Hand-over note after the visit to a learning-toy brand. It sells to nurseries in many countries and has its toys made under contract.

They want a turtle-shaped floor robot for first steps in coding, from ten months up. A child presses an arrow on its back and it goes one step that way. They expect 20,000 a year. It is a middle-priced product: cost counts, but a nursery must get years out of it.

**Play**
- Four arrow keys and a star key that starts a stored program. The arrows are told apart by touch and by light, and 5 N is enough anywhere on a key.
- The head keeps its bearing whichever way it walks, within 5 degrees after a step.
- At least 100 mm/s, and under 1.5 s to change from ahead to sideways.
- Programs end with a dance in which the turtle spins round and round. Eyes and feet light up, and it makes sounds.

**Use**
- Hard floors, short carpet, and mat edges of 3 mm.
- Children push it, wrench it round and drop it. One may lean on the middle of its back with 100 N.
- It stops when picked up, which one hand must manage.
- It fits a storage tray 320 x 320 mm and 115 mm high, and weighs 1.4 kg at most.
- Two hours of play per charge, and full again within five hours from the nursery's 5 V USB type C leads (plug body 12.35 x 6.5 mm).
- Adults set play mode, sound and power where children don't meddle. Its energy store can be changed, but only with a tool.

**Safety**
- EN 71-1 for under threes, and EN 62115. Gaps beside moving parts stay under 5 mm.

The contract maker has metal stamping and die casting, board assembly, plastics moulding, printing and plating, rubber pressing and a toolroom. The usual suppliers bring motors, turned parts, springs, bearings, cells and fasteners.

---

**What the floor and the children ask**

Two demands shape this robot: it walks sideways without turning its head, and it survives small children. I budget 1.2 kg, or 12 N. With a child's 100 N on the back, two wheels carry (100 + 12) / 2 = 56 N each. The other cases are a push along the floor, a wrench on the shell, a fall, and a 3 mm mat edge.

**Walking sideways with a still head**

Three omni wheels would do it without a turntable. But a 48 mm omni wheel has rollers of about 12 mm. Sideways, such a roller meets a 3 mm edge at 60 degrees and needs a push of 1.7 times its load. A plain 48 mm tyre meets it at 29 degrees and needs 0.55. The rollers also collect hair and open many small gaps.

So I choose a round base on two plain wheels, with the turtle's shell on a driven turntable above it. For a sideways step the base spins a quarter turn and the turntable turns the shell back. This also takes three motors, plus a bearing and a slip ring. The round base keeps the same gap to the shell at every angle: 4.1 mm at the mouth, less above.

**Two tyres and two light balls**

The tyres stand 130 mm apart. A 14 mm steel ball, 64 mm before and behind the axle line, keeps the base level. Fixed balls would lift the tyres on an uneven floor, so each is sprung: 8 mm of compression x 0.26 N/mm = 2.1 N. The tyres keep 11.8 - 4.2 = 7.6 N. At a friction of 0.6 they push with about 4.6 N, and a ball by itself needs 2.1 x 1.44 = 3 N to climb the edge.

The sockets' rims sit 3.2 mm below the balls' centres, to keep the balls in, and so stand 7 - 3.2 = 3.8 mm up. With 12 mm balls they would stand 2.8 mm up, 0.2 mm too low for a square mat edge. Stretched onto its wheel, the tyre lifts the base by up to 0.6 mm, so each ball can drop 0.7 mm. The socket's mouth is 13.4 mm wide, which allows that drop and still holds the ball.

In a fall the ball yields 3.8 mm, then the socket's rim lands, before the cup reaches its stop at 4.2 mm. The price of soft springs is that some 2.2 N on a key's outer edge, over a ball, tips the robot until a rim touches, about 3 degrees.

**One gearbox, used three times**

Wheels and turntable share one closed gearbox, so one set of moulds makes 60,000 a year. A 130-size can motor drives four spur stages of 12 to 40 teeth, 123:1. At 6,000 rpm the wheel turns at 49 rpm, which is 122 mm/s.

- Wheel: 0.7 mN m x 123 x 0.9⁴ = 0.057 N m rated. The tyre skids at 2.3 N x 24 mm = 0.055 N m, so the rated torque just covers that grip. At the driver's 0.5 A limit it gives 0.14 N m, for floors that grip better.
- Turntable: a further 24 to 66 teeth gives 0.35 N m at that limit. If all 1.2 kg sat 90 mm out, reaching full speed in 0.1 s would take 0.18 N m.
- Timing: the shell turns at 106 degrees/s, a quarter turn in 0.85 s. The wheels run 65 x π/2 = 102 mm for the same turn, 0.84 s. The two motions nearly match at full speed.

Acetal gears run on polyamide ones. A light barrier counts six holes in the first large gear, which gives 0.7 mm of travel or 0.6 degrees of shell per hole.

The tyre's middle lies only 3 mm outside the gearbox's bush. Where its flats begin, the polyamide journal sees about 56 N x 2.8 mm / 22 mm³ = 7 MPa under a leaning child. Hoods under the base lid stand on the gear cases, so this load bypasses the cases' screwed ears.

**Slipping before breaking**

A pushed wheel would drive the train backwards. Between gearbox and wheel sits an acetal clutch with six spring arms in a ring of 24 notches. I estimate that it slips at 0.22 N m, above the motor's 0.14, and with the friction anywhere from 0.17 to 0.3. At 0.22 the last teeth carry 18 N, or 18 / (3.3 x 0.6 x 0.3) = 30 MPa. At 0.3 they see 42 MPa, about what moist polyamide bears, so a clutch that slips that high needs thinner arms. The turntable has a larger clutch of the same kind, estimated at 0.6 N m, about 4 N at a foot.

**A turntable that never runs out of wire**

A looped cable would end the dance after a turn or so and force the robot to unwind. A four-way capsule slip ring inside the bearing passes supply and data without end. The bearing is a 6805, 25 x 37 x 7 mm, on a hollow spigot of the lid. If a child leans off centre, a ring under the shell's deck, 62 mm out, lands on the lid after 0.7 mm. The same ring has a gap that a light barrier reads as the home position.

**Keys that answer at every corner**

One switch under a key this wide would miss a press at a corner. Each key stands on three silicone domes of 1.3 N, and any one of them switches. Its keeper screws can only hold it down, so a finger never needs more than 3 x 1.3 = 3.9 N plus friction. Short guides let the key rock without jamming. The arrows carry raised squares, discs, bars and triangles, 0.8 mm high.

After 1.8 mm the key lands on its carrier. Under the star key the carrier gives 0.2 mm, then the load passes through the key board to four props 22 mm from the axis, close over the turntable's hub, so the 2 mm carrier plate needn't span the shell.

**Skin, lenses and moulds**

At 20,000 a year injection moulding suits all the stiff plastic pieces. Shells, base and wheels are ABS, mostly 2 to 2.5 mm thick with 0.55 to 1 degree of draft. Lenses, eyes and arrow keys are polycarbonate, to pass light. A foot lens is symmetrical, so one mould serves left and right. The raised smile on the upright chin needs a slide in the upper shell's mould. The star key is chromed. Domes and tyres are pressed, and the keys' diffusers die cut.

**Energy, boards and leads**

One 18650 cell lies between the wheel motors: 3.7 V x 3 Ah / 4 W = 2.8 h. Its door has two captive screws in metal inserts. Three sliders and the charging socket face the floor, out of a playing child's way. The sliders' knobs end 0.8 mm inside the pan's floor, each with a dimple for a pen's tip. The main board hangs under the lid, and the key board in the shell drives the lamps. The pan's leads are 70 mm longer than their path, so they can be plugged with the lid open beside it.

**Putting it together and opening it again**

Gearboxes come first, then pan and lid, which are wired, closed and tested as a running base. The lower shell goes over it and is screwed to the turntable from above. Keys and carrier follow as one unit, and the upper shell holds them down. Six screws from below open the shell again.

**Against the brief**

- Key force: 3.9 N plus friction, against 5 N, if the domes give way at 1.3 N as estimated; not shown until it is measured at the keys' corners. Touch and light: met.
- Head within 5 degrees: to be tested; tyre slip on carpet is the unknown.
- Speed: met at the cell's nominal 3.7 V, 122 mm/s; missed with a nearly empty cell, which at 3 V and the motor's rated load gives at most 122 x 3 / 3.7 = 99 mm/s. This needs a faster motor winding, or play that ends at a higher voltage. Change of direction: met, 0.85 s plus ramps.
- Endless dance, lights and sound: met.
- Hard floor and carpet: to be tested. The mass must balance within about 16 mm of the axle line (3 N x 64 mm / 12 N), or a rim drags. Where it does balance is still to be worked out from the pieces' masses.
- Mat edge of 3 mm: to be tested. The rims clear it, at 7 - 3.2 = 3.8 mm. If the base tips until one ball hangs at the end of its drop, the other's rim stands 3.8 - 0.7 x 72 / 64 = 3 mm up, just level with the edge, and higher on stretched tyres. So that it tips no further, the mass must balance within about 12 mm of the axle line here (8.7 mm x 0.26 N/mm = 2.3 N; 2.3 N x 64 mm / 12 N). For the climb the tyres need a friction of 0.55, and 0.6 is assumed; if they slip, they need a rubber with more grip.
- 100 N: the journal's 7 MPa is low against some 40 MPa for moist polyamide; lid and deck to be tested.
- Pushing, wrenching, drops: to be tested, with the clutches' slip torque first.
- Stop when lifted: to be tested on dark carpet; the sensor looks down from 5.5 mm.
- One-hand lift: a finger hollow 16 mm deep under the head gives the hold; with small hands, to be tested.
- Size: met, 270 x 285 x 100 mm in a tray of 320 x 320 x 115 mm. Mass: 1.2 kg budgeted, to be weighed.
- Two hours: at the budgeted 4 W, 2.8 h with a new cell. One that has lost a fifth of its capacity still gives 3.7 V x 3 Ah x 0.8 / 4 W = 2.2 h, where a 2.6 Ah cell would fall just short at 1.9 h. But the 4 W isn't shown: wheel motors, shell and electronics can draw 0.5 + 0.7 + 0.1 = 1.3 A, on which the aged cell lasts 1.8 h. The mean draw must be measured, and the lamps dimmed if it is over budget. Recharge: 3 Ah / 0.8 A = 3.8 h plus the taper, about 4.5 h, to be tested. The plug passes a 13 x 7.4 mm window.
- Adult settings: out of reach while the robot stands on the floor; with the robot turned over, to be tested with small fingers. The knobs end 0.8 mm inside the pan's floor, in slots 4.4 mm wide, and are meant for a pen's tip. A stiff fingertip 8 mm across would sink 4 - √(4² - 2.2²) = 0.7 mm into a slot, but a soft one bulges further. Tool-only cell: met.
- Gaps: met, under 5 mm: 4.1 mm round the base, 4.6 mm there when a leaning child tips the shell (0.7 x 48 / 62 = 0.5 mm more), and 4.6 mm at the ends of the wheel slots.
- EN 71-1 and EN 62115: to be tested. Price: not costed.
- Years in a nursery: not shown. The life of the brushed motors, gears, clutches and domes must be worked out for a nursery's hours and proved by an endurance run.

design.py (build123d, millimetres) builds the pieces and their assembly, and ends with product, the parts list, where each made piece names the folder of its shop programs. Its other words: bodies: what moves as one, the first standing still; joins: how the copies of a body hold; joints: a tree, each at 0 in the pose drawn; holds_by: the pair that keeps a setting, or hand, or load; lifted: off the floor for this move; stops: copies that meet at the end of a range; couples: gears, screws, belts and cables; rolls: how it runs on the floor; springs: their two ends; cables: drawn only; order: each copy with the way it comes from, and how far; show: about six seconds of the product at work; slack: loose by nature, but captive; along: threaded on before the wire is fixed; carries: the load of its use; yearly: how many are made in a year; spec: the ratings, loads, sizes and flows of such a product; drives: what moves each axis. Part 1 of 3:

FILE: design.py
import math
from functools import cache

from build123d import *


# Glow and Go Bot: a round two-wheeled base carries the turtle shell on a driven turntable, so that the
# head keeps its bearing while the base turns to the next step. The head points to -y. Bearings are
# degrees about z from +x. Large pieces are modelled at their height above the floor.

# ---- Mouldings and screws
WALL, THIN, RIB = 2.5, 2, 1.4  # outer walls, inner walls, ribs
DRAFT, SKIN_DRAFT = 0.55, 1
PLAY = 0.2  # between mouldings
BOARD = 1.6
BIG = dict(boss=6.2, pilot=2.3, clear=3.2, well=6.4)  # for 2.9 thread-forming screws
SMALL = dict(boss=5, pilot=1.75, pilot_pc=1.9, clear=2.4)  # for 2.2 thread-forming screws; polycarbonate cracks round a tighter pilot

# ---- Shell: a lobe is (its centre's distance from the middle, radius, height of its dome)
HEAD, FRONT_FOOT, REAR_FOOT = (94, 53, 40), (98, 44, 41), (103.5, 51, 43.5)
AHEAD, FRONT_SPLAY, REAR_SPLAY = -90, 68, 146.5
FEET = [(foot, AHEAD + side * splay) for foot, splay in ((FRONT_FOOT, FRONT_SPLAY), (REAR_FOOT, REAR_SPLAY)) for side in (1, -1)]
LOBES = [(HEAD, AHEAD), *FEET]
BELLY_Z, SEAM_Z, WAIST_Z = 17.5, 22.5, 44.5  # underside, joint of the two shells, foot of the domes
CHIN_ROUND = 4.5
BODY_R, NECK_Z, NECK_ROUND, NECK_BLEND = 90, 63.5, 3.5, 5
WELL_R, WELL_Z = 85.8, 56  # the opening for the keys, and the lower edge of its wall
LIP_HIGH, LIP_INSET = 2, 1.4  # step joints
ANKLE_R = 100  # the lenses begin here
TOE_SLOPE, TOE_Z = 22, 17.5  # the lens's lower edge rises from TOE_Z at the ankle
SOLE_Z, SOLE_INSET = 14.5, 1.5
FLUTE_D, FLUTE_DEEP, FLUTE_ANGLES = 3, 0.4, (56, 64, 72, 80)
STUD_D, STUD_HIGH, STUD_R, STUD_ANGLES = 7, 0.6, 0.62, (-60, -30, 0, 30, 60)
LENS_SCREW_R, LENS_SCREW_Y, LENS_TAB = 93.5, 9, 28
PILLAR_R, PILLAR_Z, PILLAR_BORE_Z = 93.5, 55, 72
PILLAR_BEARINGS = [AHEAD + side * turn for turn in (20, FRONT_SPLAY + 15, REAR_SPLAY - 15) for side in (1, -1)]
GRIP_R, GRIP_WIDE, GRIP_ARC, GRIP_DEEP = 119, 22, 25, 16  # finger hollow under the head
SMILE_X, SMILE_Z, CHEEK_X, SMILE_WIDE, SMILE_HIGH = 22.5, (29, 40), (21, 35.5), 2, 0.5  # a raised line on the chin
DRUM_R, DECK_Z = 80.3, 69.5  # room for the base, inside
DECK_TOP = DECK_Z + WALL
HAT_R, HAT_Z = 16, 73.5  # over the slip ring
PLUG_WINDOW, PLUG_HOLE = (6, 11), 12  # either passes the slip ring's JST PHR-4 plugs, 4.5 x 9.8
PROP_R, PROP_BEARINGS = 22, (67.5, 157.5, 247.5, 337.5)  # under the key board
STEADY_R, STEADY_Z, HOME_GAP = 62, 60.2, 9  # ring that lands on the base when a child leans
LEAD_GAP, LEAD_TOP = 10, 76  # notches for the lamp leads
LUG_WIDE = 2.5  # on the key carrier, at each side of a lead; the upper shell holds them down
LUG_GAP = LEAD_GAP + 2 * LUG_WIDE + 4 * PLAY
LEAD_BEARINGS = [AHEAD + 6, *[bearing for _, bearing in FEET]]  # to the eyes and the feet

# ---- Eyes
EYE_X, EYE_Y, EYE_Z, EYE_R, EYE_THICK, EYE_ROUND = 29, -109.5, 70.5, 19, 13, 2
PUPIL, PUPIL_HIGH = [(34, 66), (33.8, 77.5), (30.2, 77.5), (25.5, 66)], 0.5  # its outer flank is upright
EYE_POSTS, EYE_ROOM, EYE_BOARD_Z, EYE_REST_Y = (20, 34), (13, 44.3), 58, 5.5
EYE_BOARD_SIZE = (77, 16)

# ---- Keys: each is drawn with its arrow along +x
KEY_R, KEY_HOLE_R, KEY_TOP, KEY_CROWN, KEY_ROUND, KEY_HEM = 85, 19.5, 99.4, 3, 13, 57
KEY_GAP, KEY_EDGE, RELIEF = 0.7, 1.2, 0.8
KEY_TRAVEL = 1.8
KEY_BEARINGS = {"Forward": AHEAD, "Left": AHEAD + 90, "Back": AHEAD + 180, "Right": AHEAD + 270}
ARROW = [(28, 2.2), (62, 2.2), (60.5, 8), (64, 8), (74, 0)]  # one side of it
MARK_RADII, MARK_BEARINGS, MARK_SIZES = (33, 46, 62, 77), (-33, -16.5, 16.5, 33), (4.5, 6.5, 9.5, 12)  # the last row runs over the shoulder
STAR_KEY_R, STAR_KEY_TOP, STAR_RADII, STAR_RIM = 18.3, 98.6, (16, 7), 1.5
# Each key stands on three domes, of which any one closes its contact, and rocks about its far keepers when it is pressed off its middle
KEY_POSTS, STAR_POSTS = [(25.5, 0), (70, 30), (70, -30)], [(12.5, AHEAD + turn) for turn in (0, 120, 240)]  # radius, bearing
KEY_DOMES, STAR_DOMES = [(37, 0), (57, 32), (57, -32)], [(11, AHEAD + turn) for turn in (60, 180, 300)]
POST_D, GUIDE_D, GUIDE_Z = 5.2, 8.2, 82.5  # the guides are 4 long and let a key tilt 6 degrees; it switches within 3
CARRIER_R, CARRIER_Z, CARRIER_PEG_R = 80.5, 84.5, 70
CARRIER_TOP = CARRIER_Z + THIN
KEY_STOP_Z, HEM_NOTCH_Z = CARRIER_TOP + KEY_TRAVEL, LEAD_TOP + KEY_TRAVEL + 0.5
SEAMS = (45, 135, 225, 315)
WINDOW_R, WINDOW, DIFFUSER, DIFFUSER_THICK = 55, (17, 26), (21, 30), 0.5
KEY_BOARD_R, KEY_BOARD_Z, KEY_BOARD_SCREW_R, KEY_BOARD_PASS = 64, 79.9, 48, 8.4
DOME_Z, DOME_R, DOME_HIGH, DOME_FLANGE, DOME_PRELOAD = KEY_BOARD_Z + BOARD, 5, 6, 1, 0.4
PILL_D, PILL_THICK, CONTACT_TRAVEL = 3, 0.5, 0.6  # the contact closes well before the key meets its stop
PILL_Z = DOME_PRELOAD + CONTACT_TRAVEL

# ---- Base
BASE_R, BASE_Z, PAN_WALL, LID_Z = 77, 6, 2.2, 57
FLOOR_Z, LID_TOP = BASE_Z + WALL, LID_Z + WALL
WHEEL_R, TYRE_WIDE, TYRE_THICK, TRACK = 24, 9, 3, 130
TREADS, TREAD_DEEP = 36, 0.6
WHEEL_SLOT, WELL_RIB_Y = (11.4, 41), 26.5
CASTOR_Y, BALL_D, CASTOR_SCREW_X, CASTOR_RIM_Z, CASTOR_TOP = 64, 14, 10, 3.8, 24.7
BALL_Z = BALL_D / 2
# A spring of 2 N presses each ball down: it keeps the base level, yields at a mat's edge, and lets the socket's rim take a fall
CASTOR_DROP, CASTOR_RISE = 0.7, 4.2
CUP_HIGH, CUP_FLOOR, CUP_BORE, CUP_LUG, CUP_TURN = 5, 2, 9.2, (3, 1.5), 45
CASTOR_SPRING = dict(wire=0.5, outer=8, active_coils=5, free_length=20, fitted_length=12)
CELL_D, CELL_LONG, CELL_Y, CELL_Z = 18.6, 69, -15, 18.5  # 18650 cell with its protection
CELL_TOP = CELL_Z + CELL_D / 2
CELL_PLUG, CELL_PLUG_Y, BAY_Y = (10, 24, 8), -24, (-53.5, -7)  # JST SM pair, in a bay over the cell that runs on round the cell's end
LATCH, LATCH_ROOM = (5, 14, 2.5), 0.8  # on the plug's back
DOOR, DOOR_THICK, DOOR_SCREWS, DOOR_EAR = (24, 78), 2.2, [(14.8, -31), (-14.8, 29)], 10
CLIP_GROOVE, CLIP_D, CLIP_THICK, DOOR_SCREW_LONG = 2.3, 6, 0.6, 8  # DIN 6799 clips keep the screws in the door
PAD, PAD_THICK, PAD_SQUEEZED = (12, 50), 1.5, 1
CELL_PLUG_Z = CELL_TOP + PAD_SQUEEZED
SPEAKER_AT, SPEAKER_D, SPEAKER_HIGH, GRILLE_D, GRILLE_PITCH = (-27, -13), 23, 4.5, 2.2, (3.4, 4.2)
CLAMP_SCREWS, CLAMP_THICK, CLAMP_PRELOAD = [(-2, 16.5), (5, 16.5)], 1.6, 0.3  # from the speaker's middle
SWITCH_Y, SWITCH_XS, SWITCH_THROW, KNOB = 32, {"mode": 0, "sound": -16.5, "power": 16.5}, 2, 4
SWITCH_BODY, LEVER, SLIDER = (12.6, 4, 3.7), 1.5, (12, 7, 1.2)  # SS-13D07 slide switch
SWITCH_PINS, SWITCH_LUG_X = (-4, -2, 2, 4), 6.1  # its four pins and the two lugs of its frame
SWITCH_BOARD_Z, SWITCH_BOARD_SCREWS = 16, [(12, 43), (-12, 43)]
USB_Y, USB_WINDOW = 41.5, (13, 7.4)  # passes the overmould of a USB type C plug, 12.35 x 6.5
CHARGE_LAMP_AT, CHARGE_WINDOW = (-10.5, 51), 3.6  # red while it charges, green when it is full
FLOOR_SENSOR_AT, HOME_SENSOR_AT = (28, 55), (0, -STEADY_R)
SENSOR_BOARD, SENSOR_SCREW, SENSOR_WINDOW, SENSOR_STANDOFF = (22, 14), 8, 8, 4  # CNY70 light barrier
FLOOR_BOARD, FLOOR_SCREW, FLOOR_WINDOW, SHROUD_Z = (25, 14), 9.3, 12.2, 5  # TCRT5000, for 0.2 to 15 mm; its face is 5.5 over the floor
FLOOR_CLIP_D, FLOOR_CLIP_Y = 2.5, 1.9  # holes for its two clips
PAN_SCREWS, PAN_WELL_Z = [(30, -60), (-30, -60), (55, 38), (-55, 38)], 44
LID_RIB, LID_RIB_DEEP, LID_RIB_BEARINGS = (3.4, 1.6), 6, (0, 30, 58, 150, 180, 210, 255, 285, 330)  # they leave room for the turntable's gearbox
MAIN_BOARD_Z, MAIN_BOARD_X, MAIN_BOARD_Y = 47, 37, (-52, 22)
MAIN_BOARD_SCREWS = [(x, y) for x in (33, -33) for y in (-48, 18)]

# ---- Gearbox, three alike: z along its shafts, output on the origin, motor along +x
MODULE, PINION_TEETH, WHEEL_TEETH, SHIFT, BACKLASH = 0.6, 12, 40, 0.3, 0.1
LONG_TOOTH = 0.15  # modules added to the wheels' tips and the pinions' roots, so that the teeth keep in mesh on loose pins
STAGE = WHEEL_TEETH / PINION_TEETH
CENTRES = MODULE * (PINION_TEETH + WHEEL_TEETH) / 2
MOTOR_X = 2 * CENTRES
GEAR_Z, GEAR_STEP, GEAR_FACE = 2.6, 3.5, 2.8
COUNT_HOLES, COUNT_D, COUNT_R = 6, 4, 7.6
GEAR_GATE = (4, 180 / COUNT_HOLES)  # radius, bearing: between two holes
GATE_POCKET_D, GATE_POCKET_DEEP = 2.4, 0.6  # keeps the gate's vestige below a gear's running face
PIN_D, SHAFT_LONG = 3, 18
PIN_LONG, PIN_SEATS = 22, (-2.2, 20.5)  # ISO 2338, and the floors of its seats, which take its length at +-0.5
CASE_X, CASE_Y, CASE_WALL, CASE_ROUND, CASE_TOP = (-15, 38), 15, 1.7, 3.5, 19
CASE_SCREWS = [(x, y) for x in (CASE_X[0] + CASE_ROUND, CASE_X[1] - CASE_ROUND) for y in (CASE_Y - CASE_ROUND, CASE_ROUND - CASE_Y)]
MOUNT_SCREWS = [CASE_SCREWS[1], CASE_SCREWS[2]]
EAR_XS, EAR_Z, EAR_THICK = (-19.5, 42.5), 14, 2.4
BUSH_D, BUSH_TOP, JOURNAL_D, FLATS, AXLE_END, HUB_WEB = 10, 22, 6.8, 5, 27, 1.8
MOTOR_D, MOTOR_FLATS, MOTOR_LONG, MOTOR_BOSS, MOTOR_SHAFT, SLEEVE_LONG = 20, 15, 25, 6, 2, 9  # 130-size can motor
HOOK_WIDE, HOOK_THICK, HOOK_BARB, HOOK_NOSE = 6, 1.4, 0.6, 2.5
COUNT_STANDOFF = 4.5
TYRE_Z = 25  # the tyre's middle plane
GEARBOX_X = TRACK / 2 - TYRE_Z

# ---- Slip clutches: spring arms, half of them each way round, whose noses lie unstrained in a ring of notches
# They slip at 0.22 N m on a gearbox's output (0.17 to 0.3 with the friction): over the motor's 0.14, and at 30 MPa in the last teeth. The arms bend 0.9%.
WHEEL_CLUTCH = dict(radius=18.4, spokes=3, notches=24, nose=45, lift=0.7, thick=1.05)
TURN_CLUTCH = dict(radius=28.6, spokes=4, notches=32, nose=33.75, lift=0.8, thick=1.2)
FLANK, NOSE_WIDE, NOSE_TIP, NOSE_PLAY = 30, 3, 0.5, 0.03
ARM_GAP, LAND_ANGLE, LAND_PLAY, SPOKE = 0.9, 7, 0.15, 2.6
WHEEL_WEB_Z, WHEEL_SEAT_D, WHEEL_SEAT_Z = 27.7, 5, (28.3, 30.3)  # a wheel runs on its clutch's stub and lands

# ---- Turntable
TURN_MODULE, TURN_TEETH, TURN_PINION_TEETH = 1, 66, 24
TURN_CENTRES = TURN_MODULE * (TURN_TEETH + TURN_PINION_TEETH) / 2 + 0.15  # polyamide swells
BEARING_BORE, BEARING_D, BEARING_WIDE = 25, 37, 7  # 6805
BEARING_Z = DECK_Z - BEARING_WIDE
TURN_FACE, TURN_SCREW_R, PEG_D = 6.8, 23.5, 3
TURN_CLUTCH_Z, TURN_ARM_HIGH, TURN_LEDGE = BEARING_Z - 1.8, 6, 1.6
TURN_GEAR_GAP = 0.7  # under the deck: room for the gate's vestige
TURN_GEAR_Z = DECK_Z - TURN_GEAR_GAP - TURN_FACE
SLIP_D, SLIP_LONG, SLIP_FLANGE, SLIP_FLANGE_THICK, SLIP_STUB, SLIP_FLATS, SLIP_SCREW_R = 12.5, 13, 24, 1.5, 5, 4, 9.3
CAP_R, CAP_THICK = 14.2, 1.5

# ---- Boards: where their plugs stand
LAMP_BOARD, LAMP_LEAD_X, LAMP_SCREW_EDGE = (36, 26), 14, 4
EYE_LEAD_R, SENSOR_LEAD_Y = 106, 5.2
MAIN_PLUGS = {"left drive": (26, -24), "right drive": (-26, -24), "turn drive": (-21, 17), "switches": (-1, 17), "cell": (13, 17), "floor": (24, 17),
              "speaker": (-20, -3), "home": (16, -47), "slip ring": (14, 0)}
KEY_PLUG_R, KEY_RING_PLUG = 57, (40, -22)
SWITCH_PLUG_Y = 48.5
SWITCH_BOARD = [(25, 27), (25, 36.5), (16, 36.5), (16, 54)]  # one side of it
SIDE_PLUG_Z = 2.5  # JST PH, 2.0 pitch


# ---------------------------------------------------------------- Features that many pieces share
def lean(height, draft=DRAFT):
    return abs(height) * math.tan(math.radians(draft))


def polar(radius, bearing):
    return radius * math.cos(math.radians(bearing)), radius * math.sin(math.radians(bearing))


def turned(*points):
    """A body of revolution about z through points (r, z) or (r, z, corner radius)."""
    with BuildPart() as body:
        with BuildSketch(Plane.XZ) as section:
            Polygon(*[point[:2] for point in points], align=None)
            for r, z, corner in (point for point in points if len(point) == 3):
                fillet(section.vertices().sort_by_distance((r, z, 0))[0], corner)
        revolve(axis=Axis.Z)
    return body.part


def peg(d, root, tip, draft=DRAFT):
    """A round boss or core pin, d across at its root, with draft toward its tip."""
    return turned((0, root), (d / 2, root), (d / 2 - lean(tip - root, draft), tip), (0, tip))


def pin(d, z0, z1):
    return peg(d, z0, z1, 0)


def pilot(d, mouth, end, chamfer=0.3, draft=DRAFT):
    """A cored hole, d across behind the lead-in at its mouth."""
    way = math.copysign(chamfer, end - mouth)
    return turned((0, mouth), (d / 2 + chamfer, mouth), (d / 2, mouth + way), (d / 2 - lean(end - mouth, draft), end), (0, end))


def drawn(sketch, root, tip, draft=DRAFT):
    """A sketch extruded from the height root to the height tip, with draft."""
    face = Pos(0, 0, root) * sketch.face()
    with BuildPart() as body:
        extrude(face if tip > root else -face, abs(tip - root), taper=draft)
    return body.part


def block(x, y, root, tip, corner=0, draft=DRAFT):
    """A rib, pad or pocket: x and y are its width about the origin, or (from, to)."""
    (x0, x1), (y0, y1) = (v if isinstance(v, tuple) else (-v / 2, v / 2) for v in (x, y))
    with BuildSketch() as outline:
        with Locations(((x0 + x1) / 2, (y0 + y1) / 2)):
            Rectangle(x1 - x0, y1 - y0)
        if corner:
            fillet(outline.vertices(), corner)
    return drawn(outline.sketch, root, tip, draft)


def flatted(d, across):
    """A circle with two flats."""
    with BuildSketch() as outline:
        Circle(d / 2)
        Rectangle(d + 1, across, mode=Mode.INTERSECT)
    return outline.sketch


def teeth(module, count, shift=0.0, gap_first=False, high=1.0, deep=1.25):
    """Outline of a 20 degree involute gear, with a tooth or a gap on +x."""
    pitch, pressure = module * count / 2, math.radians(20)
    base, tip, root = pitch * math.cos(pressure), pitch + module * (high + shift), pitch - module * (deep - shift)
    involute = lambda angle: math.tan(angle) - angle
    thick = module * (math.pi / 2 + 2 * shift * math.tan(pressure)) - BACKLASH * module
    half = lambda r: math.degrees(thick / 2 / pitch + involute(pressure) - involute(math.acos(min(base / r, 1))))
    start, step = max(base, root), 360 / count
    flank = (start, start + 0.4 * (tip - start), tip)
    edges = []
    for middle in (step * (k + 0.5 * gap_first) for k in range(count)):
        for side in (-1, 1):
            edges.append(Edge.make_three_point_arc(*[polar(r, middle + side * half(r)) for r in flank]))
            if root < start:
                edges.append(Edge.make_line(*[polar(r, middle + side * half(start)) for r in (root, start)]))
        edges.append(Edge.make_line(polar(tip, middle - half(tip)), polar(tip, middle + half(tip))))
        edges.append(Edge.make_line(polar(root, middle + half(start)), polar(root, middle + step - half(start))))
    with BuildSketch() as outline:
        add(Face(Wire(edges)))
    return outline.sketch


def turns(*bearings):
    return [Rot(0, 0, bearing) for bearing in bearings]


def notched(clutch):
    """The inside of a clutch's ring."""
    root, tip = clutch["radius"] - 0.3, clutch["radius"] + clutch["lift"] + NOSE_PLAY
    side = [(root, NOSE_TIP / 2 + (tip - root) / lean(1, FLANK)), (tip, NOSE_TIP / 2)]
    with BuildSketch() as outline:
        Circle(clutch["radius"])
        with PolarLocations(0, clutch["notches"]):
            Polygon(*[(x, -y) for x, y in side], *side[::-1], align=None)
    return outline.sketch


def anchor(clutch, hub, root, top):
    """One spoke along +x, with the land that centres the ring, and to each side a spring arm that ends in a nose."""
    tip, land, outer = clutch["radius"] + clutch["lift"], clutch["radius"] - LAND_PLAY, clutch["radius"] - ARM_GAP
    inner, foot, half = outer - clutch["thick"], tip - lean((NOSE_WIDE - NOSE_TIP) / 2, FLANK), NOSE_WIDE / 2
    on = lambda radius, y: (math.sqrt(radius ** 2 - y ** 2), y)
    nose = [Vector(*corner).rotate(Axis.Z, clutch["nose"]) for corner in (on(outer, -half), (foot, -half), (tip, -NOSE_TIP / 2), (tip, NOSE_TIP / 2), (foot, half), on(inner, half))]
    with BuildPart() as arms:
        with BuildSketch(Plane.XY.offset(root)):
            with BuildLine():
                CenterArc((0, 0), land, 0, LAND_ANGLE)
                Line(polar(land, LAND_ANGLE), polar(outer, LAND_ANGLE))
                RadiusArc(polar(outer, LAND_ANGLE), nose[0], -outer)
                Polyline(*nose)
                RadiusArc(nose[-1], on(inner, SPOKE / 2), inner)
                Polyline(on(inner, SPOKE / 2), (hub, SPOKE / 2), (hub, 0))
                mirror(about=Plane.XZ)
            make_face()
        extrude(amount=top - root)
        draft(arms.faces().sort_by(Axis.Z)[1:-1], Plane.XY.offset(root), DRAFT)
    return arms.part


def round_each_key(spots):
    return [polar(radius, bearing + key) for key in KEY_BEARINGS.values() for radius, bearing in spots]


PILLARS = [polar(PILLAR_R, bearing) for bearing in PILLAR_BEARINGS]
LENS_SCREWS = [Rot(0, 0, bearing) * Pos(LENS_SCREW_R, side * LENS_SCREW_Y) for _, bearing in FEET for side in (1, -1)]
GUIDES = round_each_key(KEY_POSTS) + [polar(*spot) for spot in STAR_POSTS]
DOMES = round_each_key(KEY_DOMES) + [polar(*spot) for spot in STAR_DOMES]
CARRIER_PEGS, KEY_BOARD_SCREWS, TURN_SCREWS = ([polar(r, seam) for seam in SEAMS] for r in (CARRIER_PEG_R, KEY_BOARD_SCREW_R, TURN_SCREW_R))
TURN_PEGS = [polar(TURN_SCREW_R, bearing) for bearing in (0, 180)]
SLIP_SCREWS = [polar(SLIP_SCREW_R, bearing) for bearing in (90, 210, 330)]
CASTORS = [(0, -CASTOR_Y), (0, CASTOR_Y)]
CASTOR_SCREWS = [(side * CASTOR_SCREW_X, y) for _, y in CASTORS for side in (1, -1)]
EAR_SCREWS = [(side * (GEARBOX_X + EAR_Z), -x) for side in (1, -1) for x in EAR_XS]
SENSOR_SCREWS, FLOOR_SCREWS = ([(x, 0), (-x, 0)] for x in (SENSOR_SCREW, FLOOR_SCREW))


# ---------------------------------------------------------------- Shell
@cache
def lobe(size, inset=0.0, low=SEAM_Z):
    """The head or a foot on +x: an elliptic dome over an upright side."""
    centre, radius, height = size[0], size[1] - inset, size[2] - inset
    with BuildPart() as body:
        with BuildSketch(Plane.XZ):
            with BuildLine():
                crown = Bezier((radius, WAIST_Z), (radius - lean(height, SKIN_DRAFT), WAIST_Z + height), (0, WAIST_Z + height), weights=(1, math.sqrt(0.5), 1))
                Polyline(crown @ 1, (0, low), (radius + lean(WAIST_Z - low, SKIN_DRAFT), low), crown @ 0)
            make_face()
        revolve(axis=Axis.Z)
    return Pos(centre, 0) * Rot(0, 0, 180) * body.part


def plan(inset=0.0):
    """The outline of the shell at its seam."""
    with BuildSketch() as outline:
        Circle(BODY_R - inset)
        for (centre, radius, _), bearing in LOBES:
            with Locations(Rot(0, 0, bearing) * Pos(centre, 0) * Rot(0, 0, 180)):
                Circle(radius + lean(WAIST_Z - SEAM_Z, SKIN_DRAFT) - inset)
        fillet([v for v in outline.vertices() if abs(math.hypot(v.X, v.Y) - BODY_R + inset) < 0.01], NECK_BLEND + inset)
    return outline.sketch


@cache
def skin():
    """The outside of the upper shell: five lobes blended into the round body."""
    with BuildPart() as body:
        add(turned((0, SEAM_Z), (BODY_R, SEAM_Z), (BODY_R - lean(NECK_Z - SEAM_Z, SKIN_DRAFT), NECK_Z, NECK_ROUND), (0, NECK_Z)), rotation=(0, 0, AHEAD))
        add([Rot(0, 0, bearing) * lobe(size) for size, bearing in LOBES])
        creases = [edge for edge in body.edges(Select.NEW) if edge.center().Z > SEAM_Z + 1]
        fillet(creases, NECK_BLEND)
    return body.part


def lens_window(foot, more=1.0, top=WAIST_Z, ankle=ANKLE_R):
    """The room that a lens takes out of the shell, for a foot on +x."""
    with BuildPart() as window:
        with Locations((foot[0], 0)):
            add(pin(2 * (foot[1] + more), BELLY_Z - 5, top), rotation=(0, 0, 180))
        add(peg(2 * ankle, SEAM_Z + 40, BELLY_Z - 10, 0.6), rotation=(0, 0, 180), mode=Mode.SUBTRACT)
    return window.part


def smile():
    """A bow with a level stroke toward each cheek."""
    low, high = SMILE_Z
    with BuildSketch() as line:
        with BuildLine() as bow:
            ThreePointArc((-SMILE_X, high), (0, low), (SMILE_X, high))
        SlotArc(bow.edge(), SMILE_WIDE)
        for side in (1, -1):
            with Locations((side * sum(CHEEK_X) / 2, high + 0.4)):
                SlotCenterToCenter(CHEEK_X[1] - CHEEK_X[0], SMILE_WIDE)
    with BuildPart() as bead:
        extrude(Plane.XZ.offset(HEAD[0]) * line.sketch, HEAD[1] + 2)
        add(lobe(HEAD, -SMILE_HIGH), rotation=(0, 0, AHEAD), mode=Mode.INTERSECT)
    return bead.part


def well_notch():
    """Passes a lamp lead; its top bears on two of the key carrier's lugs."""
    return block((WELL_R - 1.5, WELL_R + 3), LUG_GAP, WELL_Z - 1, LEAD_TOP)


def make_upper_shell():
    top = WAIST_Z + REAR_FOOT[2] + 1
    with BuildPart() as room:
        add([Rot(0, 0, bearing) * lobe(size, WALL, SEAM_Z - 1) for size, bearing in LOBES])
        add(peg(2 * (WELL_R + THIN + lean(top - WELL_Z)), top, WELL_Z), rotation=(0, 0, AHEAD), mode=Mode.SUBTRACT)
        add(peg(2 * (BODY_R - WALL), SEAM_Z - 1, WELL_Z, SKIN_DRAFT), rotation=(0, 0, AHEAD))
    with BuildPart() as bosses:
        with Locations(*PILLARS):
            add(peg(BIG["boss"] + 0.3, top, PILLAR_Z))
            add(pilot(BIG["pilot"], PILLAR_Z, PILLAR_BORE_Z), mode=Mode.SUBTRACT)
        with Locations(*[(side * sum(EYE_POSTS) / 2, EYE_Y + y) for side in (1, -1) for y in (EYE_REST_Y, -EYE_REST_Y)]):  # a pull on an eye ends in these
            add(peg(3.5, top, EYE_BOARD_Z))
    with BuildPart() as shell:
        add(skin())
        add(smile())
        add(room.part - bosses.part, mode=Mode.SUBTRACT)
        add(peg(2 * (WELL_R + lean(top - WELL_Z + 1)), top, WELL_Z - 1), rotation=(0, 0, AHEAD), mode=Mode.SUBTRACT)
        add(drawn(plan(LIP_INSET - PLAY), SEAM_Z - 1, SEAM_Z + LIP_HIGH + PLAY, 0), mode=Mode.SUBTRACT)
        for foot, bearing in FEET:  # windows and rebates for the lenses
            add(lens_window(foot, ankle=ANKLE_R + 0.4), rotation=(0, 0, bearing), mode=Mode.SUBTRACT)
            add(lens_window(foot, PLAY - LIP_INSET, WAIST_Z + LIP_HIGH + PLAY, ANKLE_R + 1), rotation=(0, 0, bearing), mode=Mode.SUBTRACT)
        with Locations(*turns(*LEAD_BEARINGS)):
            add(well_notch(), mode=Mode.SUBTRACT)
        with Locations(*[(side * sum(EYE_POSTS) / 2, EYE_Y) for side in (1, -1)]):  # light slots under the eyes
            add(eye_slot(), mode=Mode.SUBTRACT)
    return shell.part


def eye_slot():
    wide = SMALL["boss"] + 0.8
    with BuildSketch() as outline:
        SlotCenterToCenter(EYE_POSTS[1] - EYE_POSTS[0], wide)
    return drawn(outline.sketch, WAIST_Z + HEAD[2], EYE_BOARD_Z)


def grip(grow=0.0):
    """The finger hollow under the head."""
    with BuildSketch() as outline:
        with BuildLine() as path:
            CenterArc((0, 0), GRIP_R, AHEAD - GRIP_ARC / 2, GRIP_ARC)
        SlotArc(path.edge(), GRIP_WIDE + 2 * grow)
    with BuildPart() as hollow:
        add(drawn(outline.sketch, BELLY_Z + grow / 2, BELLY_Z + GRIP_DEEP + grow, 5))
        fillet(hollow.faces().sort_by(Axis.Z)[-1].edges(), 4 + grow)
    return hollow.part


def make_lower_shell():
    floor, drum_top = BELLY_Z + WALL, DRUM_R - lean(DECK_Z - BELLY_Z, SKIN_DRAFT)
    with BuildPart() as shell:
        # the belly with its chin and lip
        add(drawn(plan(), BELLY_Z, SEAM_Z, 0))
        fillet(shell.faces().sort_by(Axis.Z)[0].edges(), CHIN_ROUND)
        add(drawn(plan(LIP_INSET), SEAM_Z, SEAM_Z + LIP_HIGH, 0))
        with BuildPart(mode=Mode.SUBTRACT) as tray:
            add(drawn(plan(WALL), floor, SEAM_Z + LIP_HIGH + 1, 0))
            fillet(tray.faces().sort_by(Axis.Z)[0].edges(), CHIN_ROUND - WALL)
        for foot, bearing in FEET:
            add(lens_window(foot, ankle=ANKLE_R + 0.4), rotation=(0, 0, bearing), mode=Mode.SUBTRACT)
        add(grip(THIN))
        add(grip(), mode=Mode.SUBTRACT)
        # pillars for the shell screws and bosses for the lenses
        with Locations(*turns(*PILLAR_BEARINGS)):
            add(block((DRUM_R + 1, PILLAR_R), RIB + 0.4, floor, WAIST_Z))
        with Locations(*PILLARS):
            add(peg(10.6, floor, PILLAR_Z))
            add(peg(BIG["well"] + 0.6, BELLY_Z, PILLAR_Z - WALL), mode=Mode.SUBTRACT)
            add(pin(BIG["clear"], BELLY_Z, PILLAR_Z), mode=Mode.SUBTRACT)
        with Locations(*LENS_SCREWS):
            add(block((DRUM_R - 1 - LENS_SCREW_R, -BIG["pilot"]), RIB + 0.2, floor, WAIST_Z - 6))
            add(peg(BIG["boss"], floor, WAIST_Z - THIN))
            add(pilot(BIG["pilot"], WAIST_Z - THIN, floor + 0.5), mode=Mode.SUBTRACT)
        # the drum and deck that cover the base, with a hat over the slip ring
        add(turned((0, floor), (DRUM_R + THIN - 0.1, floor), (drum_top + THIN - 0.1, DECK_TOP, 0.6), (HAT_R + THIN, DECK_TOP),
                   (HAT_R + THIN - 0.2, HAT_Z + THIN, 1), (0, HAT_Z + THIN)))
        add(turned((0, BELLY_Z), (DRUM_R + 1, BELLY_Z), (DRUM_R, BELLY_Z + 1), (drum_top, DECK_Z, 1), (HAT_R, DECK_Z), (HAT_R - 0.2, HAT_Z), (0, HAT_Z)), mode=Mode.SUBTRACT)
        add(drawn(flatted(SLIP_STUB + 4 * PLAY, SLIP_FLATS + 2 * PLAY), HAT_Z, HAT_Z + THIN, 0), mode=Mode.SUBTRACT)  # turns the rotor, but doesn't centre it
        add(block((SLIP_STUB / 2 - PLAY, SLIP_STUB / 2 - PLAY + PLUG_WINDOW[0]), PLUG_WINDOW[1], HAT_Z, HAT_Z + THIN, 0.5, 0), mode=Mode.SUBTRACT)  # the rotor's plug comes up here
        with BuildPart():
            add(turned((STEADY_R - 1, DECK_Z), (STEADY_R + 1, DECK_Z), (STEADY_R + 0.8, STEADY_Z), (STEADY_R - 0.8, STEADY_Z)))
            with Locations(HOME_SENSOR_AT):
                add(block(HOME_GAP, 6, STEADY_Z - 1, DECK_Z), mode=Mode.SUBTRACT)
        with Locations(*TURN_PEGS):
            add(turned((0, DECK_Z), (PEG_D / 2, DECK_Z), (PEG_D / 2, DECK_Z - 2), (PEG_D / 2 - 0.5, DECK_Z - 2.5), (0, DECK_Z - 2.5)))
        with Locations(*TURN_SCREWS):  # driven from above, into the finished base
            add(pin(BIG["clear"], DECK_Z, DECK_TOP), mode=Mode.SUBTRACT)
        with Locations(*[polar(PROP_R, bearing) for bearing in PROP_BEARINGS]):
            add(peg(SMALL["boss"] + 0.4, DECK_TOP, KEY_BOARD_Z))
            add(peg(SMALL["clear"], KEY_BOARD_Z, DECK_TOP), mode=Mode.SUBTRACT)
        with Locations(*CARRIER_PEGS):  # sockets for the carrier's pegs
            add(pin(BIG["boss"] + 3, DECK_TOP, DECK_TOP + 1.5))
            add(pilot(BIG["boss"], DECK_TOP + 1.5, DECK_TOP), mode=Mode.SUBTRACT)
    return shell.part


def sole(foot, inset=0.0):
    """The rounded pad under a foot."""
    radius, deep = foot[1] - SOLE_INSET - inset, WAIST_Z - SOLE_Z - inset
    with BuildPart() as body:
        with BuildSketch(Plane.XZ):
            with BuildLine():
                bowl = Spline((0, WAIST_Z - deep), (0.6 * radius, WAIST_Z - 0.86 * deep), (0.9 * radius, WAIST_Z - 0.53 * deep), (radius, WAIST_Z - 2),
                              tangents=((1, 0), (0.05, 1)))
                Polyline(bowl @ 1, (0, WAIST_Z - 2), bowl @ 0)
            make_face()
        revolve(axis=Axis.Z)
    return Pos(foot[0], 0) * Rot(0, 0, 180) * body.part


def lens_body(foot, inset=0.0):
    """A skirt whose lower edge sweeps up to the toe, over the sole."""
    centre, radius, _ = foot
    top, far = WAIST_Z + 3 * bool(inset), centre + radius + 2
    toe = lambda r: TOE_Z + 1.1 * inset + (r - ANKLE_R) * lean(1, TOE_SLOPE)
    with BuildPart() as body:
        with Locations((centre, 0)):
            add(peg(2 * (radius - inset), top, SOLE_Z, SKIN_DRAFT), rotation=(0, 0, 180))
        add(turned((ANKLE_R - 5, toe(ANKLE_R - 5)), (far, toe(far)), (far, 0), (ANKLE_R - 5, 0)), rotation=(0, 0, 180), mode=Mode.SUBTRACT)
        add(sole(foot, inset))
        add(peg(2 * (ANKLE_R + 0.7 + 0.8 * inset), SOLE_Z - 1, top + 1), rotation=(0, 0, 180), mode=Mode.SUBTRACT)
    return body.part


def lens(foot):
    centre, radius, _ = foot
    with BuildPart() as part:
        add(lens_body(foot))
        add(lens_window(foot, -LIP_INSET, WAIST_Z + LIP_HIGH, ANKLE_R + 3.5) & block(400, 400, WAIST_Z, WAIST_Z + LIP_HIGH, draft=0))
        add(block((LENS_SCREW_R - 4, ANKLE_R + 1.5), LENS_TAB, WAIST_Z - THIN, WAIST_Z, 1, 0))
        with BuildPart():  # studs on the sole
            with Locations(*[Pos(centre, 0) * Pos(*polar(STUD_R * radius, angle)) for angle in STUD_ANGLES]):
                add(peg(STUD_D, WAIST_Z - 5, 0, 2))
            add(sole(foot, -STUD_HIGH), mode=Mode.INTERSECT)
        add(lens_body(foot, WALL), mode=Mode.SUBTRACT)
        with Locations(*[Pos(centre, 0) * Pos(*polar(radius + FLUTE_D / 2 - FLUTE_DEEP - lean(WAIST_Z - TOE_Z, SKIN_DRAFT), side * angle))
                         for angle in FLUTE_ANGLES for side in (1, -1)]):
            add(peg(FLUTE_D, SOLE_Z, WAIST_Z - 3), mode=Mode.SUBTRACT)
        with Locations((LENS_SCREW_R, LENS_SCREW_Y), (LENS_SCREW_R, -LENS_SCREW_Y)):
            add(pin(BIG["clear"], WAIST_Z - THIN, WAIST_Z), mode=Mode.SUBTRACT)
    return part.part


def make_front_lens():
    return lens(FRONT_FOOT)


def make_rear_lens():
    return lens(REAR_FOOT)


def eye_disc(inset=0.0):
    """An upright disc with drafted faces and round edges."""
    with BuildPart() as disc:
        with BuildSketch(Plane.XZ.offset(-EYE_Y)):
            with Locations(Pos(EYE_X, EYE_Z) * Rot(0, 0, -120)):
                Circle(EYE_R - inset)
        extrude(amount=EYE_THICK, both=True)
        with Locations((EYE_X, EYE_Y)):
            add(block(3 * EYE_R, EYE_THICK + 0.6 - 2 * inset, EYE_Z - EYE_R - 1, EYE_Z + EYE_R + 1, draft=SKIN_DRAFT), mode=Mode.INTERSECT)
        if not inset:
            fillet([edge for face in disc.faces().filter_by(GeomType.PLANE) for edge in face.edges()], EYE_ROUND)
    return disc.part


@cache
def make_left_eye():
    front = EYE_Y - EYE_THICK / 2
    with BuildPart() as eye:
        add(eye_disc())
        with BuildSketch(Plane.XZ.offset(-front - 1)) as pupil:  # a raised pad
            Polygon(*PUPIL, align=None)
            fillet(pupil.vertices().group_by(Axis.Y)[-1], 2)
        extrude(amount=1 + PUPIL_HIGH)
        with BuildPart(mode=Mode.SUBTRACT):  # hollow, open downward
            with Locations((0, EYE_Y)):
                add(block(EYE_ROOM, EYE_THICK + 0.4 - 2 * THIN, EYE_Z - EYE_R, EYE_Z + EYE_R, 3, SKIN_DRAFT))
            add(eye_disc(THIN), mode=Mode.INTERSECT)
        add(lobe(HEAD, -0.02), rotation=(0, 0, AHEAD), mode=Mode.SUBTRACT)
        with BuildPart():
            with Locations(*[(x, EYE_Y) for x in EYE_POSTS]):
                add(peg(SMALL["boss"] + 0.3, EYE_Z + EYE_R, EYE_BOARD_Z))
                add(pilot(SMALL["pilot_pc"], EYE_BOARD_Z, EYE_BOARD_Z + 19), mode=Mode.SUBTRACT)
            add(eye_disc(1) + block((EYE_X - 15, EYE_X + 15), (EYE_Y - 4, EYE_Y + 4), EYE_BOARD_Z - 1, EYE_Z, draft=0), mode=Mode.INTERSECT)
    return eye.part


def make_right_eye():
    with BuildPart() as eye:
        add(make_left_eye())
        mirror(about=Plane.YZ, mode=Mode.REPLACE)
    return eye.part


# ---------------------------------------------------------------- Keys
@cache
def key_dome(inset=0.0, hem=KEY_HEM):
    """The body of revolution that the four arrow keys are cut from."""
    top, radius = KEY_TOP - inset, KEY_R - inset + lean(KEY_HEM - hem, SKIN_DRAFT)
    corner = (radius - lean(top - KEY_CROWN - hem, SKIN_DRAFT), top - KEY_CROWN)
    with BuildPart() as body:
        with BuildSketch(Plane.XZ) as section:
            with BuildLine():
                TangentArc((0, top), corner, tangent=(1, 0))
                Polyline(corner, (radius, hem), (0, hem), (0, top))
            make_face()
            fillet(section.vertices().sort_by_distance((*corner, 0))[0], KEY_ROUND - inset)
        revolve(axis=Axis.Z)
    return Rot(0, 0, 180) * body.part


def quadrant(inset=0.0):
    """A key's share of the ring, between two seams and outside the star key."""
    apex, far = (KEY_GAP / 2 + inset) * math.sqrt(2), 1.5 * KEY_R
    with BuildSketch() as outline:
        Polygon((apex, 0), (apex + far, -far), (apex + far, far), align=None)
    with BuildPart() as body:
        add(drawn(outline.sketch, KEY_HEM - 1, KEY_TOP + 3))
        add(peg(2 * (KEY_HOLE_R + inset), KEY_TOP + 4, KEY_HEM - 2), rotation=(0, 0, 180), mode=Mode.SUBTRACT)
    return body.part


@cache
def key_outside():
    with BuildPart() as body:
        add(key_dome())
        add(quadrant(), mode=Mode.INTERSECT)
        fillet([edge for edge in body.edges() if edge.center().Z > KEY_HEM + 1 and (abs(edge.center().Y) > 0.9 * edge.center().X and edge.center().X > KEY_HOLE_R
                                                                                   or edge.center().Z > KEY_TOP - 1)], KEY_EDGE)
    return body.part


def key_post(tip, root=KEY_TOP - 3.5):
    """A guide post with the pilot hole for its keeper screw."""
    with BuildPart() as post:
        add(turned((0, root), (POST_D / 2, root), (POST_D / 2 - lean(root - tip), tip + 0.3), (POST_D / 2 - 0.4, tip), (0, tip)))
        add(pilot(SMALL["pilot_pc"], tip, root - 1.5), mode=Mode.SUBTRACT)
    return post.part


@cache
def key_blank():
    with BuildPart() as room:
        add(quadrant(THIN))
        add(block(3 * KEY_R, 3 * KEY_R, KEY_HEM - 1, KEY_STOP_Z, draft=0))
        add(key_dome(THIN, KEY_HEM - 1), mode=Mode.INTERSECT)
    with BuildPart() as key:
        add(key_outside())
        add(room.part, mode=Mode.SUBTRACT)
        for radius, bearing in KEY_POSTS:
            with Locations(polar(radius, bearing)):
                add(key_post(GUIDE_Z, KEY_TOP - 1 - KEY_CROWN * (radius / KEY_R) ** 2))
        with Locations(*[polar(*spot) for spot in KEY_DOMES]):  # plungers
            add(peg(3.4, KEY_TOP - 2, DOME_Z + DOME_HIGH - DOME_PRELOAD))
    return key.part


def lead_notches(name):
    """Bearings, from a key's arrow, at which lamp leads pass under its hem."""
    return [turn for turn in ((bearing - KEY_BEARINGS[name] + 180) % 360 - 180 for bearing in LEAD_BEARINGS) if abs(turn) < 45]


def hem_notch():
    return block((KEY_R - 4, KEY_R + 1), LUG_GAP + 1, KEY_HEM - 1, HEM_NOTCH_Z)


def arrow_key(name, mark):
    """An arrow key with sixteen raised marks for the fingers; mark(size) draws one."""
    with BuildSketch() as pattern:
        Polygon(*[(x, -y) for x, y in ARROW], *ARROW[-2::-1], align=None)
        for radius, size in zip(MARK_RADII, MARK_SIZES):
            with Locations(*[Rot(0, 0, bearing) * Pos(radius, 0) for bearing in MARK_BEARINGS]):
                add(mark(size))
    with BuildPart() as relief:
        extrude(Pos(0, 0, HEM_NOTCH_Z) * pattern.sketch, KEY_TOP + 2 - HEM_NOTCH_Z)
        add(key_dome(-RELIEF), mode=Mode.INTERSECT)
        add(key_dome(RELIEF / 2), mode=Mode.SUBTRACT)
    with BuildPart() as key:
        add(key_blank())
        add(relief.part)
        with Locations(*turns(*lead_notches(name))):
            add(hem_notch(), mode=Mode.SUBTRACT)
    return key.part


def square(size):
    with BuildSketch() as mark:
        RectangleRounded(size, size, 0.6)
    return mark.sketch


def disc(size):
    with BuildSketch() as mark:
        Circle(0.53 * size)
    return mark.sketch


def bar(size):
    with BuildSketch() as mark:
        RectangleRounded(1.15 * size, 0.6 * size, 0.6)
    return mark.sketch


def triangle(size):
    with BuildSketch() as mark:
        RegularPolygon(0.66 * size, 3)
        fillet(mark.vertices(), 0.7)
    return mark.sketch


def make_forward_key():
    return arrow_key("Forward", square)


def make_left_key():
    return arrow_key("Left", disc)


def make_back_key():
    return arrow_key("Back", bar)


def make_right_key():
    return arrow_key("Right", triangle)


def make_star_key():
    top, rim, inside = STAR_KEY_TOP, STAR_KEY_R - lean(STAR_KEY_TOP - KEY_STOP_Z, SKIN_DRAFT), STAR_KEY_R - THIN
    with BuildPart() as key:
        add(turned((0, top), (rim - STAR_RIM, top), (rim - STAR_RIM + 0.2, top + RELIEF, 0.4), (rim, top + RELIEF, 0.7), (STAR_KEY_R, KEY_STOP_Z),
                   (inside, KEY_STOP_Z), (inside - 0.2, top - THIN, 0.5), (0, top - THIN)))
        with BuildSketch(Plane.XY.offset(top)) as star:
            Polygon(*[polar(STAR_RADII[k % 2], AHEAD + 36 * k) for k in range(10)], align=None)
            fillet(star.vertices(), 0.6)
        extrude(amount=RELIEF)
        with Locations(*[polar(*spot) for spot in STAR_POSTS]):
            add(key_post(GUIDE_Z, top - 1))
        with Locations(*[polar(*spot) for spot in STAR_DOMES]):  # plungers
            add(peg(3.4, top - 1, DOME_Z + DOME_HIGH - DOME_PRELOAD))
        add(peg(POST_D + 1, top - 1, KEY_STOP_Z))  # lands on the carrier with the skirt
        add(peg(POST_D - 2, KEY_STOP_Z, top - THIN), mode=Mode.SUBTRACT)
    return key.part


def carrier_notch():
    return block((CARRIER_R - 4, CARRIER_R + 1), LEAD_GAP - 1, DECK_TOP - 1, LEAD_TOP)


def make_key_carrier():
    low, high = GUIDE_Z, CARRIER_TOP
    with BuildPart() as carrier:
        add(turned((0, CARRIER_TOP), (CARRIER_R - 0.3, CARRIER_TOP, 3), (CARRIER_R, DECK_TOP), (CARRIER_R - THIN, DECK_TOP),
                   (CARRIER_R - THIN - 0.3, CARRIER_Z, 1), (0, CARRIER_Z)))
        with Locations(*GUIDES):
            add(peg(GUIDE_D, CARRIER_Z, low))
            add(turned((0, low), (POST_D / 2 + 0.08, low), (POST_D / 2 + 0.17, high - 0.4), (POST_D / 2 + 0.5, high), (0, high)), mode=Mode.SUBTRACT)
        with Locations(*DOMES):  # rings that locate the domes and pinch their flanges
            add(pin(2 * DOME_R + 2.4, DOME_Z + PLAY, CARRIER_Z))
            add(pin(2 * DOME_R + 0.2, DOME_Z, DOME_Z + DOME_FLANGE - 0.1), mode=Mode.SUBTRACT)
            add(peg(2 * DOME_R - 1.6, CARRIER_TOP, DOME_Z), mode=Mode.SUBTRACT)
        with Locations(*CARRIER_PEGS):
            add(peg(BIG["boss"], CARRIER_Z, DECK_TOP))
            add(pilot(BIG["pilot"], DECK_TOP, CARRIER_Z), mode=Mode.SUBTRACT)
        with Locations(*KEY_BOARD_SCREWS):
            add(peg(SMALL["boss"], CARRIER_Z, DOME_Z))
            add(pilot(SMALL["pilot"], DOME_Z, CARRIER_TOP), mode=Mode.SUBTRACT)
        with Locations(*[turn * Pos(WINDOW_R, 0) for turn in turns(*KEY_BEARINGS.values())]):  # lamp windows, recessed for the diffusers
            add(block(*WINDOW, CARRIER_Z, CARRIER_TOP, 3, 0), mode=Mode.SUBTRACT)
            add(block(DIFFUSER[0] + 0.4, DIFFUSER[1] + 0.4, CARRIER_TOP - DIFFUSER_THICK, CARRIER_TOP, 3, 0), mode=Mode.SUBTRACT)
        with Locations(*turns(*LEAD_BEARINGS)):
            with Locations(*[(0, side * (LEAD_GAP + LUG_WIDE) / 2) for side in (1, -1)]):
                add(block((CARRIER_R - THIN + 0.2, WELL_R + THIN), LUG_WIDE, DECK_TOP, LEAD_TOP))
            add(carrier_notch(), mode=Mode.SUBTRACT)
    return carrier.part


def make_key_dome():
    """Silicone spring of 40 Shore A, moulded onto its carbon pill. Its web, 0.5 thick, gives way at 1.3 N; the stem takes up the key's last stroke."""
    stem, foot, pill = 2.1, DOME_R - 1.2, PILL_Z + PILL_THICK
    with BuildPart() as dome:
        add(turned((foot + 0.1, 0), (DOME_R, 0), (DOME_R, DOME_FLANGE), (foot + 0.3, DOME_FLANGE), (stem + 0.05, 2.6), (stem, DOME_HIGH, 0.5), (0, DOME_HIGH),
                   (0, pill), (1.6, pill), (1.8, 2.2), (foot, 0.6)))
        add(block(2 * DOME_R + 1, 1, 0, 0.4, draft=0), mode=Mode.SUBTRACT)  # air channel, so that the dome doesn't suck itself down
    return dome.part


def make_diffuser():
    with BuildPart() as sheet:
        with BuildSketch():
            RectangleRounded(*DIFFUSER, 3)
        extrude(amount=DIFFUSER_THICK)
    return sheet.part


# ---------------------------------------------------------------- Base
def door_outline(grow=0.0):
    with BuildSketch() as outline:
        RectangleRounded(DOOR[0] + 2 * grow, DOOR[1] + 2 * grow, 3 + grow)
        for x, y in DOOR_SCREWS:
            with Locations((x / 2, y)):
                SlotCenterToCenter(abs(x), DOOR_EAR + 2 * grow)
    return outline.sketch


def cell_vault(grow=0.0, root=BASE_Z):
    """The round-topped pocket for the cell."""
    with BuildPart() as vault:
        add(block(CELL_D + 1 + 2 * grow, CELL_LONG + 2 + 2 * grow, root, CELL_TOP + grow))
        fillet(vault.edges().filter_by(Axis.Y).group_by(Axis.Z)[-1], CELL_D / 2 + grow)
    return Pos(0, CELL_Y) * vault.part


def plug_bay(grow=0.0, root=BASE_Z):
    """Room for the cell's lead and plug, so that the cell is changed through its door. The plug lies under two shoulders, with its latch free between them."""
    ends, top = (BAY_Y[0] - grow, BAY_Y[1] + grow), CELL_PLUG_Z + CELL_PLUG[2]
    with BuildPart() as bay:
        add(block(CELL_PLUG[0] + 5 * PLAY + 2 * grow, ends, root, top + grow, 0.5 + grow))
        add(block(LATCH[0] + 2 * (LATCH_ROOM + grow), (CELL_PLUG_Y - CELL_PLUG[1] / 2 - 6 - grow, ends[1] - 1), top, top + LATCH[2] + LATCH_ROOM + grow, 0.5 + grow))
    return bay.part


DOOR_INSERTS = [(x, y + CELL_Y) for x, y in DOOR_SCREWS]
PAN_TOP_R = BASE_R + lean(LID_Z - BASE_Z, SKIN_DRAFT)
LEDGE_Z = BASE_Z + DOOR_THICK
INSERT_Z = LEDGE_Z + CLIP_THICK + 0.1
SOCKET_R, CUP_Z = BALL_D / 2 + 0.25, BALL_Z + BALL_D / 2
CUP_LUG_R = SOCKET_R + 1.8
HOOD_X, HOOD_Z = GEARBOX_X + CASE_TOP - THIN / 2, WHEEL_R + CASE_Y - lean(CASE_TOP - 2 * THIN)

def make_base_pan():
    with BuildPart() as pan:
        add(turned((0, BASE_Z), (BASE_R, BASE_Z, 3.5), (PAN_TOP_R, LID_Z), (PAN_TOP_R - PAN_WALL + 0.4, LID_Z), (PAN_TOP_R - PAN_WALL, LID_Z - 0.6),
                   (BASE_R - PAN_WALL + 0.05, FLOOR_Z, 1.2), (0, FLOOR_Z)))
        # wheel slots, the ends of the wheel wells, and the gearboxes' bosses, stops and pads
        with Locations(*turns(0, 180)):
            with Locations((TRACK / 2, 0)):
                add(block(*WHEEL_SLOT, BASE_Z, FLOOR_Z + 1, 2, 0), mode=Mode.SUBTRACT)
            with Locations((0, WELL_RIB_Y), (0, -WELL_RIB_Y)):
                add(block((GEARBOX_X + CASE_TOP + 0.4, 71.2), RIB + 0.4, FLOOR_Z, PAN_WELL_Z))
        for side in (1, -1):  # a wall shuts each wheel well behind its gearbox, tied to the well's end and to the ear's boss
            with Locations((side * (GEARBOX_X + CASE_TOP), 0)):
                add(block(RIB + 0.2, (CASE_Y + 0.6, WELL_RIB_Y + 0.9), FLOOR_Z, HOOD_Z - PLAY))
                with Locations((side, WELL_RIB_Y)):
                    add(block(2.4, RIB + 0.4, FLOOR_Z, HOOD_Z - PLAY))
                with Locations((-1.5 * side, -EAR_XS[0])):
                    add(block(3, WALL, FLOOR_Z, WHEEL_R - EAR_THICK / 2))
        with Locations(*[(side * (GEARBOX_X - PLAY - RIB / 2), y) for side in (1, -1) for y in (4, -CENTRES - 12)]):
            add(block(RIB, 6, FLOOR_Z, FLOOR_Z + 1.8, draft=0))
            add(block(RIB + 2 * THIN, 6, FLOOR_Z, WHEEL_R - CASE_Y, draft=0))
        with Locations(*EAR_SCREWS):
            add(peg(BIG["boss"], FLOOR_Z, WHEEL_R - EAR_THICK / 2))
            add(pilot(BIG["pilot"], WHEEL_R - EAR_THICK / 2, FLOOR_Z), mode=Mode.SUBTRACT)
        # castor sockets
        with Locations(*CASTOR_SCREWS):
            add(peg(SMALL["boss"], FLOOR_Z, CASTOR_TOP))
        with Locations(*CASTORS):
            add(turned((0, CASTOR_RIM_Z), (SOCKET_R + 0.6, CASTOR_RIM_Z), (SOCKET_R + 2.2, BASE_Z), (SOCKET_R + 2.1, FLOOR_Z), (SOCKET_R + 1.95, CASTOR_TOP), (0, CASTOR_TOP)))
        add(block(6, (SOCKET_R + 1 - CASTOR_Y, BAY_Y[0] - 1), FLOOR_Z, CASTOR_TOP - 1))
        # the cell's pocket, its door's ledge and the bosses for the door's inserts
        with Locations((0, CELL_Y)):
            add(drawn(door_outline(2.2), FLOOR_Z, LEDGE_Z + THIN, 0))
        add([cell_vault(1.8, FLOOR_Z), plug_bay(1.8, FLOOR_Z)])
        with Locations(*DOOR_INSERTS):
            add(peg(8, FLOOR_Z, BASE_Z + DOOR_SCREW_LONG + 2.2))
            add(pin(3.95, BASE_Z, BASE_Z + DOOR_SCREW_LONG + 0.6), mode=Mode.SUBTRACT)  # for an M3 heat-set insert
            add(pin(CLIP_D + 1, BASE_Z, INSERT_Z), mode=Mode.SUBTRACT)
        with Locations((0, CELL_Y)):
            add(drawn(door_outline(PLAY), BASE_Z, LEDGE_Z, 0), mode=Mode.SUBTRACT)
        add(cell_vault(), mode=Mode.SUBTRACT)
        add(plug_bay(), mode=Mode.SUBTRACT)
        add(block(CELL_D, (BAY_Y[1] - 6, 0), CELL_TOP + 2.1, CELL_TOP + CELL_D, draft=0), mode=Mode.SUBTRACT)  # passes the lead to the main board
        with Locations(*CASTORS):
            add(turned((0, CASTOR_RIM_Z), (SOCKET_R - 0.55, CASTOR_RIM_Z), (SOCKET_R - 0.55, CASTOR_RIM_Z + 0.35), (SOCKET_R, BALL_Z - 1.3), (SOCKET_R + 0.15, CASTOR_TOP - 0.4),
                       (SOCKET_R + 0.5, CASTOR_TOP), (0, CASTOR_TOP)), mode=Mode.SUBTRACT)
            with Locations(*turns(CUP_TURN, CUP_TURN + 180)):  # the cup's lugs run in these slots
                add(block((0, SOCKET_R + 2.6), CUP_LUG[0] + 3 * PLAY, CASTOR_TOP, CUP_Z + CUP_HIGH - CUP_LUG[1] - CASTOR_DROP), mode=Mode.SUBTRACT)
        with Locations(*CASTOR_SCREWS):
            add(pilot(SMALL["pilot"], CASTOR_TOP, FLOOR_Z - 0.5), mode=Mode.SUBTRACT)
        # the speaker's seat and its diamond of holes
        with Locations(SPEAKER_AT):
            with Locations(*turns(55, 125, 235, 305)):
                add(block((SPEAKER_D / 2 + 0.1, SPEAKER_D / 2 + 0.1 + RIB), 4, FLOOR_Z, FLOOR_Z + 2.5, draft=0))
            add(pin(SPEAKER_D - 3, FLOOR_Z - 0.7, FLOOR_Z), mode=Mode.SUBTRACT)
            with Locations(*[(i * GRILLE_PITCH[0], j * GRILLE_PITCH[1]) for i in range(-2, 3) for j in range(-2, 3) if abs(i) + abs(j) <= 2]):
                add(pin(GRILLE_D, BASE_Z, FLOOR_Z), mode=Mode.SUBTRACT)
            with Locations(*CLAMP_SCREWS):
                add(peg(SMALL["boss"], FLOOR_Z, FLOOR_Z + SPEAKER_HIGH))
                add(pilot(SMALL["pilot"], FLOOR_Z + SPEAKER_HIGH, BASE_Z + 1.2), mode=Mode.SUBTRACT)
        # slots for the sliders, the charging window, and the switch board's bosses
        with Locations(*[(x, SWITCH_Y) for x in SWITCH_XS.values()]):
            add(block(KNOB + 2 * SWITCH_THROW, KNOB + 2 * PLAY, BASE_Z, FLOOR_Z, draft=0), mode=Mode.SUBTRACT)
        with Locations((0, USB_Y)):
            add(block(*USB_WINDOW, BASE_Z, FLOOR_Z, 3, 0), mode=Mode.SUBTRACT)
        with Locations(*SWITCH_BOARD_SCREWS):
            add(peg(SMALL["boss"], FLOOR_Z, SWITCH_BOARD_Z))
            add(pilot(SMALL["pilot"], SWITCH_BOARD_Z, FLOOR_Z), mode=Mode.SUBTRACT)
        with Locations(CHARGE_LAMP_AT):
            add(peg(CHARGE_WINDOW + 2.8, FLOOR_Z, SWITCH_BOARD_Z - 2))
            add(peg(CHARGE_WINDOW + PLAY, BASE_Z, SWITCH_BOARD_Z), mode=Mode.SUBTRACT)
        # the floor sensor's window, with a shroud against daylight
        with Locations(FLOOR_SENSOR_AT):
            add(peg(FLOOR_WINDOW + 4, BASE_Z, SHROUD_Z, 45))
            add(pin(FLOOR_WINDOW, SHROUD_Z, FLOOR_Z), mode=Mode.SUBTRACT)
            with Locations(*FLOOR_SCREWS):
                add(peg(SMALL["boss"], FLOOR_Z, FLOOR_Z + SENSOR_STANDOFF))
                add(pilot(SMALL["pilot"], FLOOR_Z + SENSOR_STANDOFF, BASE_Z + 1), mode=Mode.SUBTRACT)
        # wells for the screws that hold the pan to the lid
        for x, y in PAN_SCREWS:
            add(block((math.hypot(x, y), BASE_R - 1), RIB + 0.4, FLOOR_Z, PAN_WELL_Z - 2), rotation=(0, 0, math.degrees(math.atan2(y, x))))
        with Locations(*PAN_SCREWS):
            add(peg(10.6, FLOOR_Z, PAN_WELL_Z))
            add(peg(BIG["well"] + 0.6, BASE_Z, PAN_WELL_Z - WALL), mode=Mode.SUBTRACT)
            add(pin(BIG["clear"], BASE_Z, PAN_WELL_Z), mode=Mode.SUBTRACT)
    return pan.part


TURN_DRIVE = Pos(0, TURN_CENTRES, LID_Z - CASE_TOP) * Rot(0, 0, 180)
TURN_MOUNTS = [(-x, TURN_CENTRES - y) for x, y in MOUNT_SCREWS]
SPIGOT_TOP = DECK_Z - SLIP_FLANGE_THICK
